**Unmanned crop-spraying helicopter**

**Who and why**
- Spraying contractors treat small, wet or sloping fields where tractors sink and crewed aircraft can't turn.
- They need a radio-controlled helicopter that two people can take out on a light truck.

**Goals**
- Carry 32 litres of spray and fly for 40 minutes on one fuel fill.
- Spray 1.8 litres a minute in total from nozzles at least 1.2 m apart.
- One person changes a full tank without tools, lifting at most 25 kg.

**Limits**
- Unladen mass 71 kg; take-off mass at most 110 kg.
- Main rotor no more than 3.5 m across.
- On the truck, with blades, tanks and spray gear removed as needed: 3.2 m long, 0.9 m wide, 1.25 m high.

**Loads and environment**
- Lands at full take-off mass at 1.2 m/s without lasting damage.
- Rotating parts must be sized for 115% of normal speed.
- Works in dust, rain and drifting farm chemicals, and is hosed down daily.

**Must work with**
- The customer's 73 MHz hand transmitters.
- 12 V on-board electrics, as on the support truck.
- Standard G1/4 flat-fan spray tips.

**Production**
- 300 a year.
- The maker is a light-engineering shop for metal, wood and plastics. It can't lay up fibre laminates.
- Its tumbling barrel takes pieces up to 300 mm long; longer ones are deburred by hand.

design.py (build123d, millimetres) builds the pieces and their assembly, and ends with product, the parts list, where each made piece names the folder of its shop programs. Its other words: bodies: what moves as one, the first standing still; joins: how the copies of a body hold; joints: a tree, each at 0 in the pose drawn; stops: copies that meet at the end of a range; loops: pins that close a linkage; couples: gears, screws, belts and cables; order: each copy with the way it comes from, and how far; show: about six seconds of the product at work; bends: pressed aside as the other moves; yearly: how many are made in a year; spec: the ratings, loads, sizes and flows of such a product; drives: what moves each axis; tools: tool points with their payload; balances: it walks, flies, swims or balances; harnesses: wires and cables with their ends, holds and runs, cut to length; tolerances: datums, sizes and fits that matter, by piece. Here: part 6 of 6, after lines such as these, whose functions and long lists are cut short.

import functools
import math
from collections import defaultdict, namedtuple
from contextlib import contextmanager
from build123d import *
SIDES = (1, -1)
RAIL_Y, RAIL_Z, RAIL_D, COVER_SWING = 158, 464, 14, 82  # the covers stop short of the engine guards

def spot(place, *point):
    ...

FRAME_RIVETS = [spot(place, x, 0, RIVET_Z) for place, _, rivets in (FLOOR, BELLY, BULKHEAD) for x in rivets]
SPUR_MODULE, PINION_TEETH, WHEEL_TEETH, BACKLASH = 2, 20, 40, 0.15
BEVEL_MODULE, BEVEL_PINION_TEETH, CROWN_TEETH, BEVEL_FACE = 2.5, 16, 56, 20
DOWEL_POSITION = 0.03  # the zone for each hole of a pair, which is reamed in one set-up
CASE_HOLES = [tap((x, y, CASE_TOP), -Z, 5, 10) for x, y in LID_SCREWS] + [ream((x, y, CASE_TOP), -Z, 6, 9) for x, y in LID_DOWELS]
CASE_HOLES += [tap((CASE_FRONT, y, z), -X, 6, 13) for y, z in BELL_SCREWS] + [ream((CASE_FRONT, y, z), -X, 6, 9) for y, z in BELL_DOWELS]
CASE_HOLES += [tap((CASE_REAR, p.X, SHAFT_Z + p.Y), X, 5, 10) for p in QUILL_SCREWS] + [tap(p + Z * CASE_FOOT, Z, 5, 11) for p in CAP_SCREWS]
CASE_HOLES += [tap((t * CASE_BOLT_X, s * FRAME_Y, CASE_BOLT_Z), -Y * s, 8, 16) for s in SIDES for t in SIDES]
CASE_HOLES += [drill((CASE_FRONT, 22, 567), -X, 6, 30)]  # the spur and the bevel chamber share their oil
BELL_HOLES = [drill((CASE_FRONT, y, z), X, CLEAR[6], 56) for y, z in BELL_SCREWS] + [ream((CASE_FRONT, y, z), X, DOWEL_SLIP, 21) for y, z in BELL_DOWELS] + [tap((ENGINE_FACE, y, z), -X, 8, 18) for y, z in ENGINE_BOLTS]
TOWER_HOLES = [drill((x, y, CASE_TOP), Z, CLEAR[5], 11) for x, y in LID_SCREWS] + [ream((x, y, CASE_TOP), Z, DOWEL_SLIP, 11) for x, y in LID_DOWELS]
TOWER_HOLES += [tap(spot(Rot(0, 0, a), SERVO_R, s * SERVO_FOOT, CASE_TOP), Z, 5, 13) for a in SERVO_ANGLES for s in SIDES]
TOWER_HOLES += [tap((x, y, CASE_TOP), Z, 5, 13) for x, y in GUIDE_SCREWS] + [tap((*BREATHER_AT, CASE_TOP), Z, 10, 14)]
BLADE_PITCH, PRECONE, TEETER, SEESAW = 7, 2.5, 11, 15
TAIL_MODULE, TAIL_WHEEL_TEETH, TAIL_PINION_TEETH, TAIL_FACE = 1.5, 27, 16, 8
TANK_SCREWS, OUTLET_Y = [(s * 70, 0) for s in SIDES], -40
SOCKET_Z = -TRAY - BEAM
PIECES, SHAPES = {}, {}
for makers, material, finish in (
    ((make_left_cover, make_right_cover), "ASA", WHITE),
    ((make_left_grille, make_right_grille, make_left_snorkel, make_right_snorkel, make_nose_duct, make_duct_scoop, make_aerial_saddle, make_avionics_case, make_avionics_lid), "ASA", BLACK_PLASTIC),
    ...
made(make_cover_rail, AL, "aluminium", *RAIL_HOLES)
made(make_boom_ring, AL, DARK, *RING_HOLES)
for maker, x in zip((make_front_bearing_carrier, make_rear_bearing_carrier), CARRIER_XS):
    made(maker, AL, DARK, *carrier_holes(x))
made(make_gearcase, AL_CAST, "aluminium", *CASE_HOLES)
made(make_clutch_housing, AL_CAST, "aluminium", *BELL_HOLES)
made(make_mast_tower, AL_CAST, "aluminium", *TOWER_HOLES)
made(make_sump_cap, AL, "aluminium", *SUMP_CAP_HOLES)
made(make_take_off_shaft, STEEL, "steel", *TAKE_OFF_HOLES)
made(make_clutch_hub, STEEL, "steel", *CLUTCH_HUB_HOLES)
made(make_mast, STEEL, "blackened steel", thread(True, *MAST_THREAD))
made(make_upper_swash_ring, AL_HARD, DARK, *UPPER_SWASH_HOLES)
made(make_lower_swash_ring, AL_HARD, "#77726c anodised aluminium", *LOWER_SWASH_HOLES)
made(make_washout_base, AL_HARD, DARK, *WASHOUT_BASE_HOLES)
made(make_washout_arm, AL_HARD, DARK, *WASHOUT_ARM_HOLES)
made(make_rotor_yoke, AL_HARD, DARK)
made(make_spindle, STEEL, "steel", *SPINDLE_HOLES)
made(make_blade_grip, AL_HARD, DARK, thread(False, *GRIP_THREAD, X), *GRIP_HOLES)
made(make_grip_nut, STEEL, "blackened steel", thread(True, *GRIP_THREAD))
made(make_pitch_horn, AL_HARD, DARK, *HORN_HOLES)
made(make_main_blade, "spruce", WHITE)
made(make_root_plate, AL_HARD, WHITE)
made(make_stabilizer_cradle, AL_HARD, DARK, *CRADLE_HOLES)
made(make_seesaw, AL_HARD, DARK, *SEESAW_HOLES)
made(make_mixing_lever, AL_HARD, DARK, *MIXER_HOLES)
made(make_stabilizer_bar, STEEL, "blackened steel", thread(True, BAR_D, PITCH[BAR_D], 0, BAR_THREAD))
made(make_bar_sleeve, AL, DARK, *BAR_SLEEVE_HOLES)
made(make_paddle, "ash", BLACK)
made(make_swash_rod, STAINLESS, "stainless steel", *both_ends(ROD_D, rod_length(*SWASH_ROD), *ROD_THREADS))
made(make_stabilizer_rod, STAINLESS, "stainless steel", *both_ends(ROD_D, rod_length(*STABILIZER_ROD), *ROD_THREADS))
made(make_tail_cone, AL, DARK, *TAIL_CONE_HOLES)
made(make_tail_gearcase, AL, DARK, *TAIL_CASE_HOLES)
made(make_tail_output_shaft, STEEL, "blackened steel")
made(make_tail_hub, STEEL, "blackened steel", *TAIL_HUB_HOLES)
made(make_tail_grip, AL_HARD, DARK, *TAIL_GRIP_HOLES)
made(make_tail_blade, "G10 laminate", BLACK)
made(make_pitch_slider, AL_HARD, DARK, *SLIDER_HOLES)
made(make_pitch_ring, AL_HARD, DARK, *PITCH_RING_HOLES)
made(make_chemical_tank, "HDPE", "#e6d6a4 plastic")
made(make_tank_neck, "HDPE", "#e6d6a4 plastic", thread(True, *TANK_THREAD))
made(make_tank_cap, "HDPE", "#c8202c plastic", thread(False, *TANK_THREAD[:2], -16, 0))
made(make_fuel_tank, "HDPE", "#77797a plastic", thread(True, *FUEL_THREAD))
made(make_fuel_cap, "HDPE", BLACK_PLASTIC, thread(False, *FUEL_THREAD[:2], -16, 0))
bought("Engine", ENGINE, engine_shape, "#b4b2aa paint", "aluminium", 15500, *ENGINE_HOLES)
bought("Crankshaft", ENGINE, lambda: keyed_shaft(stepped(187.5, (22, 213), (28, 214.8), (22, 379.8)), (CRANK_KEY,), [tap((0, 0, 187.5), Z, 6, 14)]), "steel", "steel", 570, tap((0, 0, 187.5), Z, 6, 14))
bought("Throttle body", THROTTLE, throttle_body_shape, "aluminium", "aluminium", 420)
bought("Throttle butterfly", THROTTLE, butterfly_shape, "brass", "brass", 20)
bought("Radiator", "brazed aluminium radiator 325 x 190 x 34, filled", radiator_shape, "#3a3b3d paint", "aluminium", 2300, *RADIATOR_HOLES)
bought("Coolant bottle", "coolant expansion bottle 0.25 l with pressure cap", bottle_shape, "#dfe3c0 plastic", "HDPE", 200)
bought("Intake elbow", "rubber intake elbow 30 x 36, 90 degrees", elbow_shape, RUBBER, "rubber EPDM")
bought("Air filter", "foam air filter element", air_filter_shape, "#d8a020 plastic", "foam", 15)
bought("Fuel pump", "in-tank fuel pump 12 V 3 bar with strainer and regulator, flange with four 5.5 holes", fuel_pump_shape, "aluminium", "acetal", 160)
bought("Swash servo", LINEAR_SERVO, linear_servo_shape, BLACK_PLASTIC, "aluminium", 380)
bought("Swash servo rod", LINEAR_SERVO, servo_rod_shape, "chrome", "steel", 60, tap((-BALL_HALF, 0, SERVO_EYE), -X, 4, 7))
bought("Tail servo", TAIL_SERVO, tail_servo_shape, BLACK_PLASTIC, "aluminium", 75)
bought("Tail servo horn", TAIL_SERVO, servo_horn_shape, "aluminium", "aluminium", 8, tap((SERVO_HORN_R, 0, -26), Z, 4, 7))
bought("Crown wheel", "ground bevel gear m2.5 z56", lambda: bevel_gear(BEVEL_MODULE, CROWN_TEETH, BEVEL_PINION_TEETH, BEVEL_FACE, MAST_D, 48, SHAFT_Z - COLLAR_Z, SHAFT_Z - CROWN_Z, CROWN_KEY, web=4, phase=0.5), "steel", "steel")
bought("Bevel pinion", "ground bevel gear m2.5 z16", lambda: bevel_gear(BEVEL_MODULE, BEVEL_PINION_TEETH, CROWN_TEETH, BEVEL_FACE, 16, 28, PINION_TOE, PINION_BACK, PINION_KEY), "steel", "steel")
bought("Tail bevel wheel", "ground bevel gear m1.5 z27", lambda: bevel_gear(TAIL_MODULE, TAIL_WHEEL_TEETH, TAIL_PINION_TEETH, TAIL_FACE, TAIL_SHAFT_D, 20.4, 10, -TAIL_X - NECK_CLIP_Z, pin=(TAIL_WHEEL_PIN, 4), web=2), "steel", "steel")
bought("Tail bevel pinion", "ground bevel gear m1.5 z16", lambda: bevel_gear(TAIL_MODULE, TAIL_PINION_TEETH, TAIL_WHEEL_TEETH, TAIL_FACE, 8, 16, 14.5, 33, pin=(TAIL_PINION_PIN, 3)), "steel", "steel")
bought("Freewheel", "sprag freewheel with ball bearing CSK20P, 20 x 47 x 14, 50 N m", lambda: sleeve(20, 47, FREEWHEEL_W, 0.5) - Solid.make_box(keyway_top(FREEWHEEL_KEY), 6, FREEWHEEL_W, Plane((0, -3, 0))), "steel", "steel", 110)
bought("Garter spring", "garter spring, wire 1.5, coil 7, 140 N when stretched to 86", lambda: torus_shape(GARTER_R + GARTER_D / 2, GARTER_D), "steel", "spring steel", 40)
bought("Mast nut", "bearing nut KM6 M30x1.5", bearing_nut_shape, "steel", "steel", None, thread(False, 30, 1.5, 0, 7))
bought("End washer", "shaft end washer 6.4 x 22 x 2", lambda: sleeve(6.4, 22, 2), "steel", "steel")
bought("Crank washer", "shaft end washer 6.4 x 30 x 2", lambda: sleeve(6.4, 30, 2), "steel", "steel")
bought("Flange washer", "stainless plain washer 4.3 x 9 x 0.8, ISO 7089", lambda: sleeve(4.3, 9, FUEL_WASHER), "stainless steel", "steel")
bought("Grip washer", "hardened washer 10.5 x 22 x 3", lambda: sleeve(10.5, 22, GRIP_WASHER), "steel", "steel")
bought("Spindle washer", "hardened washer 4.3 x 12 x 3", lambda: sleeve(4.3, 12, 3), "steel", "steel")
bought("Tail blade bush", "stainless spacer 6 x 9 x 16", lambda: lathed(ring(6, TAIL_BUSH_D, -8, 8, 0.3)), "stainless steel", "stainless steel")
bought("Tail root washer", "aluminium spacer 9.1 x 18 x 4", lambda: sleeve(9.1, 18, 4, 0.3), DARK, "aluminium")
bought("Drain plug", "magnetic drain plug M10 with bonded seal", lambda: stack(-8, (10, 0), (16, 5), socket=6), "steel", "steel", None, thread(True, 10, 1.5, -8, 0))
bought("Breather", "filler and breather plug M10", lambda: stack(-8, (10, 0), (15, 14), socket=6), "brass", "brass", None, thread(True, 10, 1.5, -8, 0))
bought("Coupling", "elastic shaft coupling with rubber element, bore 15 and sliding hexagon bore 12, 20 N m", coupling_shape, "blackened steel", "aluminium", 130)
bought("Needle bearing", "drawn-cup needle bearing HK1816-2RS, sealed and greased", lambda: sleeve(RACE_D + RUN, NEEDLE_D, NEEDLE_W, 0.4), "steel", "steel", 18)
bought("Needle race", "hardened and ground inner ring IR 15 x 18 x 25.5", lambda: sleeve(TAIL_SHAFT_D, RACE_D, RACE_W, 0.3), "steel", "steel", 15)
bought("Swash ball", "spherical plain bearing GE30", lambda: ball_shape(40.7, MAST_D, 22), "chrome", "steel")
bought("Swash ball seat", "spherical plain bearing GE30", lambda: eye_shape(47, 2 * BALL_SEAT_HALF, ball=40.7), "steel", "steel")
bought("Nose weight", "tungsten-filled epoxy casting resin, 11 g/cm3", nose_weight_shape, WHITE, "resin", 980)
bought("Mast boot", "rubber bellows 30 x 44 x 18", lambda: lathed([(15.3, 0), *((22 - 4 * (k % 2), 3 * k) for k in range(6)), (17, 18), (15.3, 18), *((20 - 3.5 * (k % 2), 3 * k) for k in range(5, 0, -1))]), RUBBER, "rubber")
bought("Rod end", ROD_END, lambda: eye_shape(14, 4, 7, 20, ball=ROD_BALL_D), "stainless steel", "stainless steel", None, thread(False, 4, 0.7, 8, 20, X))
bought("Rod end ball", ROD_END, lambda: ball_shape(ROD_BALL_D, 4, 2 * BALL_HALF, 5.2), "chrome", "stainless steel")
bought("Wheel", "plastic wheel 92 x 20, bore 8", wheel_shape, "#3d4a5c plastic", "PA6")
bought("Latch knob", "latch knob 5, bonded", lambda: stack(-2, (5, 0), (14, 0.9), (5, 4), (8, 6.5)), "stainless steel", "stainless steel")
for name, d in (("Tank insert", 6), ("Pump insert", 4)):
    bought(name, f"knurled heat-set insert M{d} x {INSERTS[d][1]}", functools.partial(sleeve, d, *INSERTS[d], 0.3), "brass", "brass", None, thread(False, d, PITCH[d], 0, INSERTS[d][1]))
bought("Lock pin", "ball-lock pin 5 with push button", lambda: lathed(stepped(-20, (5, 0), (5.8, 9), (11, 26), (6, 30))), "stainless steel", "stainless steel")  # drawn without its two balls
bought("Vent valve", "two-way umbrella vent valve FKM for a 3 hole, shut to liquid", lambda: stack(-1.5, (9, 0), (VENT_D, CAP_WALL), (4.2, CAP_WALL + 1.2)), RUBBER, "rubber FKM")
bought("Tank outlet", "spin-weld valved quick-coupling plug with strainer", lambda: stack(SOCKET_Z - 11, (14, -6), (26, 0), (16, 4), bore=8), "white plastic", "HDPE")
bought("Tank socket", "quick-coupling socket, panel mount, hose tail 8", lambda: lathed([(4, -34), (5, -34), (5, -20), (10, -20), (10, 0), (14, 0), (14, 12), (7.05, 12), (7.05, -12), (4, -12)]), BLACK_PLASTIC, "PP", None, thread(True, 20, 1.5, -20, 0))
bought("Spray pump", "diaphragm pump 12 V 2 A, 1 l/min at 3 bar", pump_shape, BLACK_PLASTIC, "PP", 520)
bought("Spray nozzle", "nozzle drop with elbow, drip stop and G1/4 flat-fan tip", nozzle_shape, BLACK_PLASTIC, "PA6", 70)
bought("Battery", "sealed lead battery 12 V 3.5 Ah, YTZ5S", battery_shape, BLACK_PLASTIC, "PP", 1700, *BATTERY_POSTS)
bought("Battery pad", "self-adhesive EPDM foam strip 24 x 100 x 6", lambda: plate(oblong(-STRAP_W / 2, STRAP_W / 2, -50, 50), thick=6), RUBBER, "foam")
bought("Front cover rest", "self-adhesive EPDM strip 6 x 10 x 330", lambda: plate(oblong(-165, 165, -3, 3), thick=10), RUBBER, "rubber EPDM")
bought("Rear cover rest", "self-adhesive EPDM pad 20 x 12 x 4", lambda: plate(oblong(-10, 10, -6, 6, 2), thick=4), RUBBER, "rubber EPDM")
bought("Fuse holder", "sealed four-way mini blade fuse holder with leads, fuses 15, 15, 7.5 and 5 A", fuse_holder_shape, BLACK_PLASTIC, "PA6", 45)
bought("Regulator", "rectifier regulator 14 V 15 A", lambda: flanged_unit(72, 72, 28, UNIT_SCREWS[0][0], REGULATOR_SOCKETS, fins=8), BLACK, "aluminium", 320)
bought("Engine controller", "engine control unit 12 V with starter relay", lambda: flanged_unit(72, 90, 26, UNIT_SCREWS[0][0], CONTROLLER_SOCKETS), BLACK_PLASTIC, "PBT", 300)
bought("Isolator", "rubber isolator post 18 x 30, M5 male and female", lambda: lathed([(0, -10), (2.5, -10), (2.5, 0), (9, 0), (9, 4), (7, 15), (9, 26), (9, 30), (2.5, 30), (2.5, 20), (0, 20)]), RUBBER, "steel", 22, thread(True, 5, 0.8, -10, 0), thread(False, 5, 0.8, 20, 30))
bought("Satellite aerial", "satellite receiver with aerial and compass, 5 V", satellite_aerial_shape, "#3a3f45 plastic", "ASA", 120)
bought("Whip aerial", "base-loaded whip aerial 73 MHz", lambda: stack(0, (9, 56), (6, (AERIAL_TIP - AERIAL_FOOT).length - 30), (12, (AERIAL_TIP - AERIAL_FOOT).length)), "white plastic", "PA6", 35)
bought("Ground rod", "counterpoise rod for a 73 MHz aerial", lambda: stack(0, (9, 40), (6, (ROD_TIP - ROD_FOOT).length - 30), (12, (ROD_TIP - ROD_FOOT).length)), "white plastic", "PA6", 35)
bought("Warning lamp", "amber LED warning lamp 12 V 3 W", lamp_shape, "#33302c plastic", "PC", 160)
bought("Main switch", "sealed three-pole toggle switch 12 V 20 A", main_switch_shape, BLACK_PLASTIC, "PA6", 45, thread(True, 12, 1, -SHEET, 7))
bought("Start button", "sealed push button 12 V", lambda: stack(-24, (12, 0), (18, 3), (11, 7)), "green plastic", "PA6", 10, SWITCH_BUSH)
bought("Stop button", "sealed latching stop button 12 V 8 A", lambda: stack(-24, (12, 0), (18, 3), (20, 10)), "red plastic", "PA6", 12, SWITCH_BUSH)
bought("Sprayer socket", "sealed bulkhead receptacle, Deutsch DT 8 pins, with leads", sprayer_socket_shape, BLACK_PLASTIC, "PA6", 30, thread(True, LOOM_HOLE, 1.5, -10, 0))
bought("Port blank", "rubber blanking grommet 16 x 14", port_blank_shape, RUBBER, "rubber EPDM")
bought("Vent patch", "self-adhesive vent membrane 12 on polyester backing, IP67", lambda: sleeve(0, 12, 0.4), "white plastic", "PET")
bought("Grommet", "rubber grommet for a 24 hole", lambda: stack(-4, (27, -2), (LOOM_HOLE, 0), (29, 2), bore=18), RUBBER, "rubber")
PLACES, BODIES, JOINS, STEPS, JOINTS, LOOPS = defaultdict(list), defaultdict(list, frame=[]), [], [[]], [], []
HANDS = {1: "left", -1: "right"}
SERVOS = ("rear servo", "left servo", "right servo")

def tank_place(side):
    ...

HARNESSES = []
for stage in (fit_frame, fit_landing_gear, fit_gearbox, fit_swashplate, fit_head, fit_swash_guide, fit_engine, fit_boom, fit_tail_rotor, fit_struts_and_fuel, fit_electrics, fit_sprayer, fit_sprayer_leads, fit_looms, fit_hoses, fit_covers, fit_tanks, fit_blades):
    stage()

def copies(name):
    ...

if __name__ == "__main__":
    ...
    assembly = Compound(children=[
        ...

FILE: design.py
        *copies("Crown spacer"),  # Crown spacer
        *copies("Bearing 6206 inner"),  # Bearing 6206 inner
        *copies("Bearing 6206 outer"),  # Bearing 6206 outer
        *copies("Mast nut"),  # Mast nut
        *copies("Sump cap"),  # Sump cap
        *copies("O-ring 63x1.5"),  # O-ring 63x1.5
        *copies("Screw M5x16"),  # Screw M5x16
        *copies("Drain plug"),  # Drain plug
        *copies("Layshaft"),  # Layshaft
        *copies("Bearing NUP205 inner"),  # Bearing NUP205 inner
        *copies("Bearing NUP205 outer"),  # Bearing NUP205 outer
        *copies("Key 8x7x22"),  # Key 8x7x22
        *copies("Spur wheel"),  # Spur wheel
        *copies("Shim 20x28"),  # Shim 20x28
        *copies("Input shaft"),  # Input shaft
        *copies("Pin 6x28"),  # Pin 6x28
        *copies("Clutch housing"),  # Clutch housing
        *copies("Screw M6x60"),  # Screw M6x60
        *copies("Screw M6x65"),  # Screw M6x65
        *copies("Shaft seal 20x35"),  # Shaft seal 20x35
        *copies("Circlip 20"),  # Circlip 20
        *copies("Key 6x4x25"),  # Key 6x4x25
        *copies("Clutch drum"),  # Clutch drum
        *copies("Circlip 47"),  # Circlip 47
        *copies("Freewheel"),  # Freewheel
        *copies("Take off quill"),  # Take off quill
        *copies("Take off shaft"),  # Take off shaft
        *copies("Bearing 6004 inner"),  # Bearing 6004 inner
        *copies("Bearing 6004 outer"),  # Bearing 6004 outer
        *copies("Circlip 42"),  # Circlip 42
        *copies("Key 5x5x25"),  # Key 5x5x25
        *copies("Bevel pinion"),  # Bevel pinion
        *copies("End washer"),  # End washer
        *copies("Screw M6x12"),  # Screw M6x12
        *copies("O-ring 47.5x1.5"),  # O-ring 47.5x1.5
        *copies("Shaft seal 20x32"),  # Shaft seal 20x32
        *copies("Coupling"),  # Coupling
        *copies("Pin 4x30"),  # Pin 4x30
        *copies("Pin 6x16"),  # Pin 6x16
        *copies("Mast tower"),  # Mast tower
        *copies("Bearing 6006 inner"),  # Bearing 6006 inner
        *copies("Bearing 6006 outer"),  # Bearing 6006 outer
        *copies("Shaft seal 30x55"),  # Shaft seal 30x55
        *copies("Breather"),  # Breather
        *copies("Gearbox stay"),  # Gearbox stay
        *copies("Screw M8x16"),  # Screw M8x16
        *copies("Upper swash ring"),  # Upper swash ring
        *copies("Swash ball seat"),  # Swash ball seat
        *copies("Swash ball"),  # Swash ball
        *copies("Lower swash ring"),  # Lower swash ring
        *copies("Bearing 6811 inner"),  # Bearing 6811 inner
        *copies("Bearing 6811 outer"),  # Bearing 6811 outer
        *copies("Circlip 72"),  # Circlip 72
        *copies("Circlip 55"),  # Circlip 55
        *copies("Swash servo"),  # Swash servo
        *copies("Swash servo rod"),  # Swash servo rod
        *copies("Screw M5x12"),  # Screw M5x12
        *copies("Stud M4x26"),  # Stud M4x26
        *copies("Rod end"),  # Rod end
        *copies("Rod end ball"),  # Rod end ball
        *copies("Rotor screw M4x18"),  # Rotor screw M4x18
        *copies("Washout base"),  # Washout base
        *copies("Mast boot"),  # Mast boot
        *copies("Pin 5x12"),  # Pin 5x12
        *copies("Washout arm"),  # Washout arm
        *copies("Bush 5x7"),  # Bush 5x7
        *copies("Shoulder screw 5x8"),  # Shoulder screw 5x8
        *copies("Eye bolt M4x40"),  # Eye bolt M4x40
        *copies("Rotor yoke"),  # Rotor yoke
        *copies("Bush 10x14"),  # Bush 10x14
        *copies("Teeter damper"),  # Teeter damper
        *copies("Shoulder screw 10x55"),  # Shoulder screw 10x55
        *copies("Nut M8"),  # Nut M8
        *copies("Stabilizer cradle"),  # Stabilizer cradle
        *copies("Seesaw"),  # Seesaw
        *copies("Stabilizer rod"),  # Stabilizer rod
        *copies("Stabilizer bar"),  # Stabilizer bar
        *copies("Pin 3x14"),  # Pin 3x14
        *copies("Mixing lever"),  # Mixing lever
        *copies("Bush 8x10"),  # Bush 8x10
        *copies("Swash rod"),  # Swash rod
        *copies("Bar sleeve"),  # Bar sleeve
        *copies("Set screw M4x4"),  # Set screw M4x4
        *copies("Paddle"),  # Paddle
        *copies("Blade grip"),  # Blade grip
        *copies("Spindle"),  # Spindle
        *copies("Bearing 6003 inner"),  # Bearing 6003 inner
        *copies("Bearing 6003 outer"),  # Bearing 6003 outer
        *copies("Thrust collar"),  # Thrust collar
        *copies("Thrust washer 51203"),  # Thrust washer 51203
        *copies("Thrust bearing 51203"),  # Thrust bearing 51203
        *copies("Grip sleeve"),  # Grip sleeve
        *copies("Grip nut"),  # Grip nut
        *copies("Spindle spacer"),  # Spindle spacer
        *copies("Grip washer"),  # Grip washer
        *copies("Rotor screw M10x20"),  # Rotor screw M10x20
        *copies("Shoulder screw 12x35"),  # Shoulder screw 12x35
        *copies("Shim 12x18"),  # Shim 12x18
        *copies("Nut M10"),  # Nut M10
        *copies("Pitch horn"),  # Pitch horn
        *copies("Rotor screw M5x14"),  # Rotor screw M5x14
        *copies("Stud M4x44"),  # Stud M4x44
        *copies("Swash guide"),  # Swash guide
        *copies("Guide spool"),  # Guide spool
        *copies("Screw M5x10"),  # Screw M5x10
        *copies("Shoulder screw 5x22"),  # Shoulder screw 5x22
        *copies("Engine"),  # Engine
        *copies("Crankshaft"),  # Crankshaft
        *copies("Key 6x6x20"),  # Key 6x6x20
        *copies("Clutch hub"),  # Clutch hub
        *copies("Crank washer"),  # Crank washer
        *copies("Button screw M6x12"),  # Button screw M6x12
        *copies("Garter spring"),  # Garter spring
        *copies("Clutch shoe"),  # Clutch shoe
        *copies("Clutch lining"),  # Clutch lining
        *copies("Shoulder screw 8x16"),  # Shoulder screw 8x16
        *copies("Mount spacer"),  # Mount spacer
        *copies("Engine mount"),  # Engine mount
        *copies("Screw M8x25"),  # Screw M8x25
        *copies("Screw M8x30"),  # Screw M8x30
        *copies("Screw M6x40"),  # Screw M6x40
        *copies("Silencer shell"),  # Silencer shell
        *copies("Silencer baffle"),  # Silencer baffle
        *copies("Silencer end"),  # Silencer end
        *copies("Header"),  # Header
        *copies("Exhaust flange"),  # Exhaust flange
        *copies("Tail pipe"),  # Tail pipe
        *copies("Hose coupler 38x32"),  # Hose coupler 38x32
        *copies("Throttle body"),  # Throttle body
        *copies("Throttle butterfly"),  # Throttle butterfly
        *copies("Intake pipe"),  # Intake pipe
        *copies("Hose coupler 44x50"),  # Hose coupler 44x50
        *copies("Airbox"),  # Airbox
        *copies("Air filter"),  # Air filter
        *copies("Airbox lid"),  # Airbox lid
        *copies("Screw M4x16"),  # Screw M4x16
        *copies("Nut M4"),  # Nut M4
        *copies("Intake elbow"),  # Intake elbow
        *copies("Coolant bottle"),  # Coolant bottle
        *copies("Radiator stay"),  # Radiator stay
        *copies("Radiator"),  # Radiator
        *copies("Guard spacer"),  # Guard spacer
        *copies("Guard post"),  # Guard post
        *copies("Engine guard"),  # Engine guard
        *copies("Screw M6x90"),  # Screw M6x90
        *copies("Screw M8x140"),  # Screw M8x140
        *copies("Left boom shell"),  # Left boom shell
        *copies("Right boom shell"),  # Right boom shell
        *copies("Rear bearing carrier"),  # Rear bearing carrier
        *copies("Needle bearing"),  # Needle bearing
        *copies("Button screw M4x8"),  # Button screw M4x8
        *copies("Front bearing carrier"),  # Front bearing carrier
        *copies("Boom ring"),  # Boom ring
        *copies("Screw M5x45"),  # Screw M5x45
        *copies("Nut M5"),  # Nut M5
        *copies("Conduit"),  # Conduit
        *copies("Conduit clip"),  # Conduit clip
        *copies("Aerial saddle"),  # Aerial saddle
        *copies("Boom bracket"),  # Boom bracket
        *copies("Tail shaft"),  # Tail shaft
        *copies("Needle race"),  # Needle race
        *copies("Sliding spline"),  # Sliding spline
        *copies("Tail input shaft"),  # Tail input shaft
        *copies("Pin 4x20"),  # Pin 4x20
        *copies("Tail cone"),  # Tail cone
        *copies("Bearing 6002 inner"),  # Bearing 6002 inner
        *copies("Bearing 6002 outer"),  # Bearing 6002 outer
        *copies("Circlip 32"),  # Circlip 32
        *copies("Tail bevel wheel"),  # Tail bevel wheel
        *copies("Button screw M5x10"),  # Button screw M5x10
        *copies("Tail gearcase"),  # Tail gearcase
        *copies("Tail guard"),  # Tail guard
        *copies("Aerial mount"),  # Aerial mount
        *copies("Screw M4x25"),  # Screw M4x25
        *copies("Output quill"),  # Output quill
        *copies("Bearing 6001 inner"),  # Bearing 6001 inner
        *copies("Bearing 6001 outer"),  # Bearing 6001 outer
        *copies("Tail output shaft"),  # Tail output shaft
        *copies("Tail bevel pinion"),  # Tail bevel pinion
        *copies("Pin 3x16"),  # Pin 3x16
        *copies("Button screw M4x10"),  # Button screw M4x10
        *copies("Servo plate"),  # Servo plate
        *copies("Tail servo"),  # Tail servo
        *copies("Tail servo horn"),  # Tail servo horn
        *copies("Screw M4x12"),  # Screw M4x12
        *copies("Eye bolt M4x59"),  # Eye bolt M4x59
        *copies("Right tail cowl"),  # Right tail cowl
        *copies("Button screw M4x12"),  # Button screw M4x12
        *copies("Pitch slider"),  # Pitch slider
        *copies("Pitch ring"),  # Pitch ring
        *copies("Bearing 3803 inner"),  # Bearing 3803 inner
        *copies("Bearing 3803 outer"),  # Bearing 3803 outer
        *copies("Circlip 26"),  # Circlip 26
        *copies("Circlip 17"),  # Circlip 17
        *copies("Tail hub"),  # Tail hub
        *copies("Pin 4x24"),  # Pin 4x24
        *copies("Tail grip"),  # Tail grip
        *copies("Bearing 688 inner"),  # Bearing 688 inner
        *copies("Bearing 688 outer"),  # Bearing 688 outer
        *copies("Shim 12x16"),  # Shim 12x16
        *copies("Thrust washer F8"),  # Thrust washer F8
        *copies("Thrust bearing F8"),  # Thrust bearing F8
        *copies("Spindle washer"),  # Spindle washer
        *copies("Rotor screw M4x12"),  # Rotor screw M4x12
        *copies("Tail blade"),  # Tail blade
        *copies("Tail blade bush"),  # Tail blade bush
        *copies("Tail root washer"),  # Tail root washer
        *copies("Shoulder screw 6x25"),  # Shoulder screw 6x25
        *copies("Eye bolt M4x32"),  # Eye bolt M4x32
        *copies("Battery"),  # Battery
        *copies("Battery strap"),  # Battery strap
        *copies("Battery pad"),  # Battery pad
        *copies("Fuse holder"),  # Fuse holder
        *copies("Screw M5x8"),  # Screw M5x8
        *copies("Upright"),  # Upright
        *copies("Panel bracket"),  # Panel bracket
        *copies("Fuel tank"),  # Fuel tank
        *copies("Tank insert"),  # Tank insert
        *copies("Pump insert"),  # Pump insert
        *copies("Fuel pump"),  # Fuel pump
        *copies("O-ring 27x2.5"),  # O-ring 27x2.5
        *copies("Flange washer"),  # Flange washer
        *copies("Tank shelf"),  # Tank shelf
        *copies("Fuel cap seal"),  # Fuel cap seal
        *copies("Fuel cap"),  # Fuel cap
        *copies("Vent valve"),  # Vent valve
        *copies("Rear brace"),  # Rear brace
        *copies("Front brace"),  # Front brace
        *copies("Switch panel"),  # Switch panel
        *copies("Rear cover rest"),  # Rear cover rest
        *copies("Main switch"),  # Main switch
        *copies("Panel nut M12"),  # Panel nut M12
        *copies("Start button"),  # Start button
        *copies("Stop button"),  # Stop button
        *copies("Panel spacer"),  # Panel spacer
        *copies("Screw M4x55"),  # Screw M4x55
        *copies("Regulator"),  # Regulator
        *copies("Engine controller"),  # Engine controller
        *copies("Cross brace"),  # Cross brace
        *copies("Isolator"),  # Isolator
        *copies("Avionics case"),  # Avionics case
        *copies("Vent patch"),  # Vent patch
        *copies("Flight board"),  # Flight board
        *copies("Tapping screw 2.9x9.5"),  # Tapping screw 2.9x9.5
        *copies("Satellite aerial"),  # Satellite aerial
        *copies("Tapping screw 4.2x13"),  # Tapping screw 4.2x13
        *copies("Warning lamp"),  # Warning lamp
        *copies("Socket plate"),  # Socket plate
        *copies("Sprayer beam"),  # Sprayer beam
        *copies("Screw M5x14"),  # Screw M5x14
        *copies("Tank socket"),  # Tank socket
        *copies("Panel nut M20"),  # Panel nut M20
        *copies("Crush sleeve"),  # Crush sleeve
        *copies("Spray arm"),  # Spray arm
        *copies("Arm plug"),  # Arm plug
        *copies("Spray nozzle"),  # Spray nozzle
        *copies("Pump box"),  # Pump box
        *copies("Sprayer socket"),  # Sprayer socket
        *copies("Panel nut M24"),  # Panel nut M24
        *copies("Pump board"),  # Pump board
        *copies("Port blank"),  # Port blank
        *copies("Spray pump"),  # Spray pump
        *copies("Avionics gasket"),  # Avionics gasket
        *copies("Avionics lid"),  # Avionics lid
        *copies("Tie mount"),  # Tie mount
        *copies("Left tail cowl"),  # Left tail cowl
        *copies("Whip aerial"),  # Whip aerial
        *copies("Ground rod"),  # Ground rod
        *copies("Nose duct"),  # Nose duct
        *copies("Duct scoop"),  # Duct scoop
        *copies("Front cover rest"),  # Front cover rest
        *copies("Cover rail"),  # Cover rail
        *copies("Cover hinge"),  # Cover hinge
        *copies("Pin 4x18"),  # Pin 4x18
        *copies("Left cover"),  # Left cover
        *copies("Left grille"),  # Left grille
        *copies("Left snorkel"),  # Left snorkel
        *copies("Rivet 3x5"),  # Rivet 3x5
        *copies("Rivet 3x4.5"),  # Rivet 3x4.5

        *copies("Latch knob"),  # Latch knob
        *copies("Rivet 4x3.9"),  # Rivet 4x3.9
        *copies("Right cover"),  # Right cover
        *copies("Right grille"),  # Right grille
        *copies("Right snorkel"),  # Right snorkel
        *copies("Latch strap"),  # Latch strap
        *copies("Tank hoop"),  # Tank hoop
        *copies("Tank tray"),  # Tank tray
        *copies("Tube plug 14"),  # Tube plug 14
        *copies("Chemical tank"),  # Chemical tank
        *copies("Tank neck"),  # Tank neck
        *copies("Tank cap seal"),  # Tank cap seal
        *copies("Tank cap"),  # Tank cap
        *copies("Tank outlet"),  # Tank outlet
        *copies("Lock pin"),  # Lock pin
        *copies("Main blade"),  # Main blade
        *copies("Nose weight"),  # Nose weight
        *copies("Root plate"),  # Root plate
        *copies("Blade bush"),  # Blade bush
        *copies("Rotor screw M12x55"),  # Rotor screw M12x55
        *copies("Nut M12"),  # Nut M12
    ])


ROTOR_RPM, SHOW_STEP = 857, 1.4
product = {
    "name": "Unmanned crop-spraying helicopter",
    "yearly": 300,
    "pieces": PIECES,
    "bodies": BODIES,
    "joins": JOINS,
    "joints": JOINTS,
    "loops": LOOPS,
    "couples": [
        {"follows": "layshaft", "drive": "main rotor", "ratio": -CROWN_TEETH / BEVEL_PINION_TEETH, "between": ["Layshaft-1", "Crown wheel-1"]},
        {"follows": "input shaft", "drive": "layshaft", "ratio": -WHEEL_TEETH / PINION_TEETH, "between": ["Input shaft-1", "Spur wheel-1"]},
        {"follows": "crankshaft", "drive": "input shaft", "ratio": 1, "between": ["Clutch lining-1", "Clutch drum-1"], "friction": True},  # a centrifugal clutch, drawn engaged; at idle its spring draws the shoes off
        {"follows": "take-off", "drive": "main rotor", "ratio": CROWN_TEETH / BEVEL_PINION_TEETH, "between": ["Bevel pinion-1", "Crown wheel-1"]},
        {"follows": "tail shaft", "drive": "take-off", "ratio": 1, "between": ["Sliding spline-1", "Coupling-1"]},
        {"follows": "tail rotor", "drive": "tail shaft", "ratio": TAIL_WHEEL_TEETH / TAIL_PINION_TEETH, "between": ["Tail bevel pinion-1", "Tail bevel wheel-1"]},
    ],
    "stops": [  # the flight board limits the servos to their ranges, and cyclic pitch to 8 degrees
        *({"joint": "teeter", "at": s * TEETER, "between": ["Rotor yoke-1", "Mast-1"]} for s in SIDES),
        *({"joint": "seesaw", "at": s * SEESAW, "between": ["Seesaw-1", "Stabilizer cradle-1"]} for s in SIDES),
        *({"joint": f"{hand} cover", "at": at, "between": [f"Cover hinge-{k}", f"Pin 4x18-{2 * k}"]} for k, hand in enumerate(HANDS.values(), 1) for at in (0, COVER_SWING)),
    ],
    "tolerances": {name: {"features": [{"at": b.at + b.along * 4, "size": "H7", "position": DOWEL_POSITION} for b in bores if b.kind == "ream"]} for name, bores in (("Gearcase", CASE_HOLES), ("Mast tower", TOWER_HOLES), ("Clutch housing", BELL_HOLES))},
    "bends": [["Teeter damper-1", "Mast-1"]],
    "drives": [
        {"joint": "main rotor", "by": ["Engine-1", "Crankshaft-1"], "rated": 200, "peak": 225, "speed": 6 * ROTOR_RPM},
        *({"joint": name, "by": [f"Swash servo-{k + 1}", f"Swash servo rod-{k + 1}"], "rated": 300, "peak": 450, "speed": 60} for k, name in enumerate(SERVOS)),
        {"joint": "tail servo", "by": ["Tail servo-1", "Tail servo horn-1"], "rated": 2, "peak": 3, "speed": 240},
        {"joint": "throttle", "by": ["Throttle body-1", "Throttle butterfly-1"], "rated": 0.5, "peak": 0.9, "speed": 270},
    ],
    "tools": [{"on": f"Chemical tank-{k + 1}", "at": spot(tank_place(s), 0, 0, 130), "payload_kg": 16} for k, s in enumerate(SIDES)],
    "balances": True,
    # BAT, 12 to 14 V: battery (3.5 Ah); it feeds the starter and four fuses. CHARGE, 15 A fuse: the regulator, by which the engine's generator charges it. The other three have a pole each in the main switch (main loom).
    # +12V, 15 A fuse: flight board, 11.5 A with all servos at their rated load. SPRAY, 7.5 A fuse: pump board, 4.3 A, by the sprayer's one plug. ENGINE, 5 A fuse: through the stop button to RUN, 3 A: engine controller, coils, injectors and fuel pump.
    # Flight board: +5V and +3V3 regulators; swash servos (3 A, 4.5 at peak, 5 A fuse each) and throttle (0.5 A, 2 A fuse) on J2, servo loom; tail servo (1.5 A, 3 A fuse) on J3 and aerial on J6, tail loom; satellite receiver on J4, receiver lead; CAN and sprayer commands on J5.
    # Each servo has its own driver and sensor. Pump board: a fused MOSFET for each spray pump (J3, J4, pump leads) and for the warning lamp (J5, sprayer lead and main loom). Engine controller: coils, injectors, solenoid and sensors, engine loom.
    "harnesses": HARNESSES,
    "order": STEPS[0],
    "show": [
        {"move": {"main rotor": 180, "throttle": 30, **dict.fromkeys(SERVOS, 12), "tail servo": 12}, "seconds": SHOW_STEP, "steady": True},
        {"move": {"main rotor": 360, "rear servo": 10, "left servo": -2, "right servo": -2}, "seconds": SHOW_STEP, "steady": True},
        {"move": {"main rotor": 540, "rear servo": -4, "left servo": -10, "right servo": 2, "tail servo": -12}, "seconds": SHOW_STEP, "steady": True},
        {"move": {"main rotor": 720, **dict.fromkeys((*SERVOS, "tail servo", "throttle"), 0)}, "seconds": SHOW_STEP, "steady": True},
    ],
    "spec": {"grams": 71000, "size": [None, None, 1109], "volts": 12,  # 1078 to the top of the mast; the whip aerial stands higher
             "flows": [{"of": "water", "in": spot(tank_place(s), 0, OUTLET_Y, 2), "out": spot(tank_place(s), 0, OUTLET_Y, SOCKET_Z - 32), "bore": 6} for s in SIDES]},  # from the coupling it goes on through hose, pump and hose to the nozzle
}
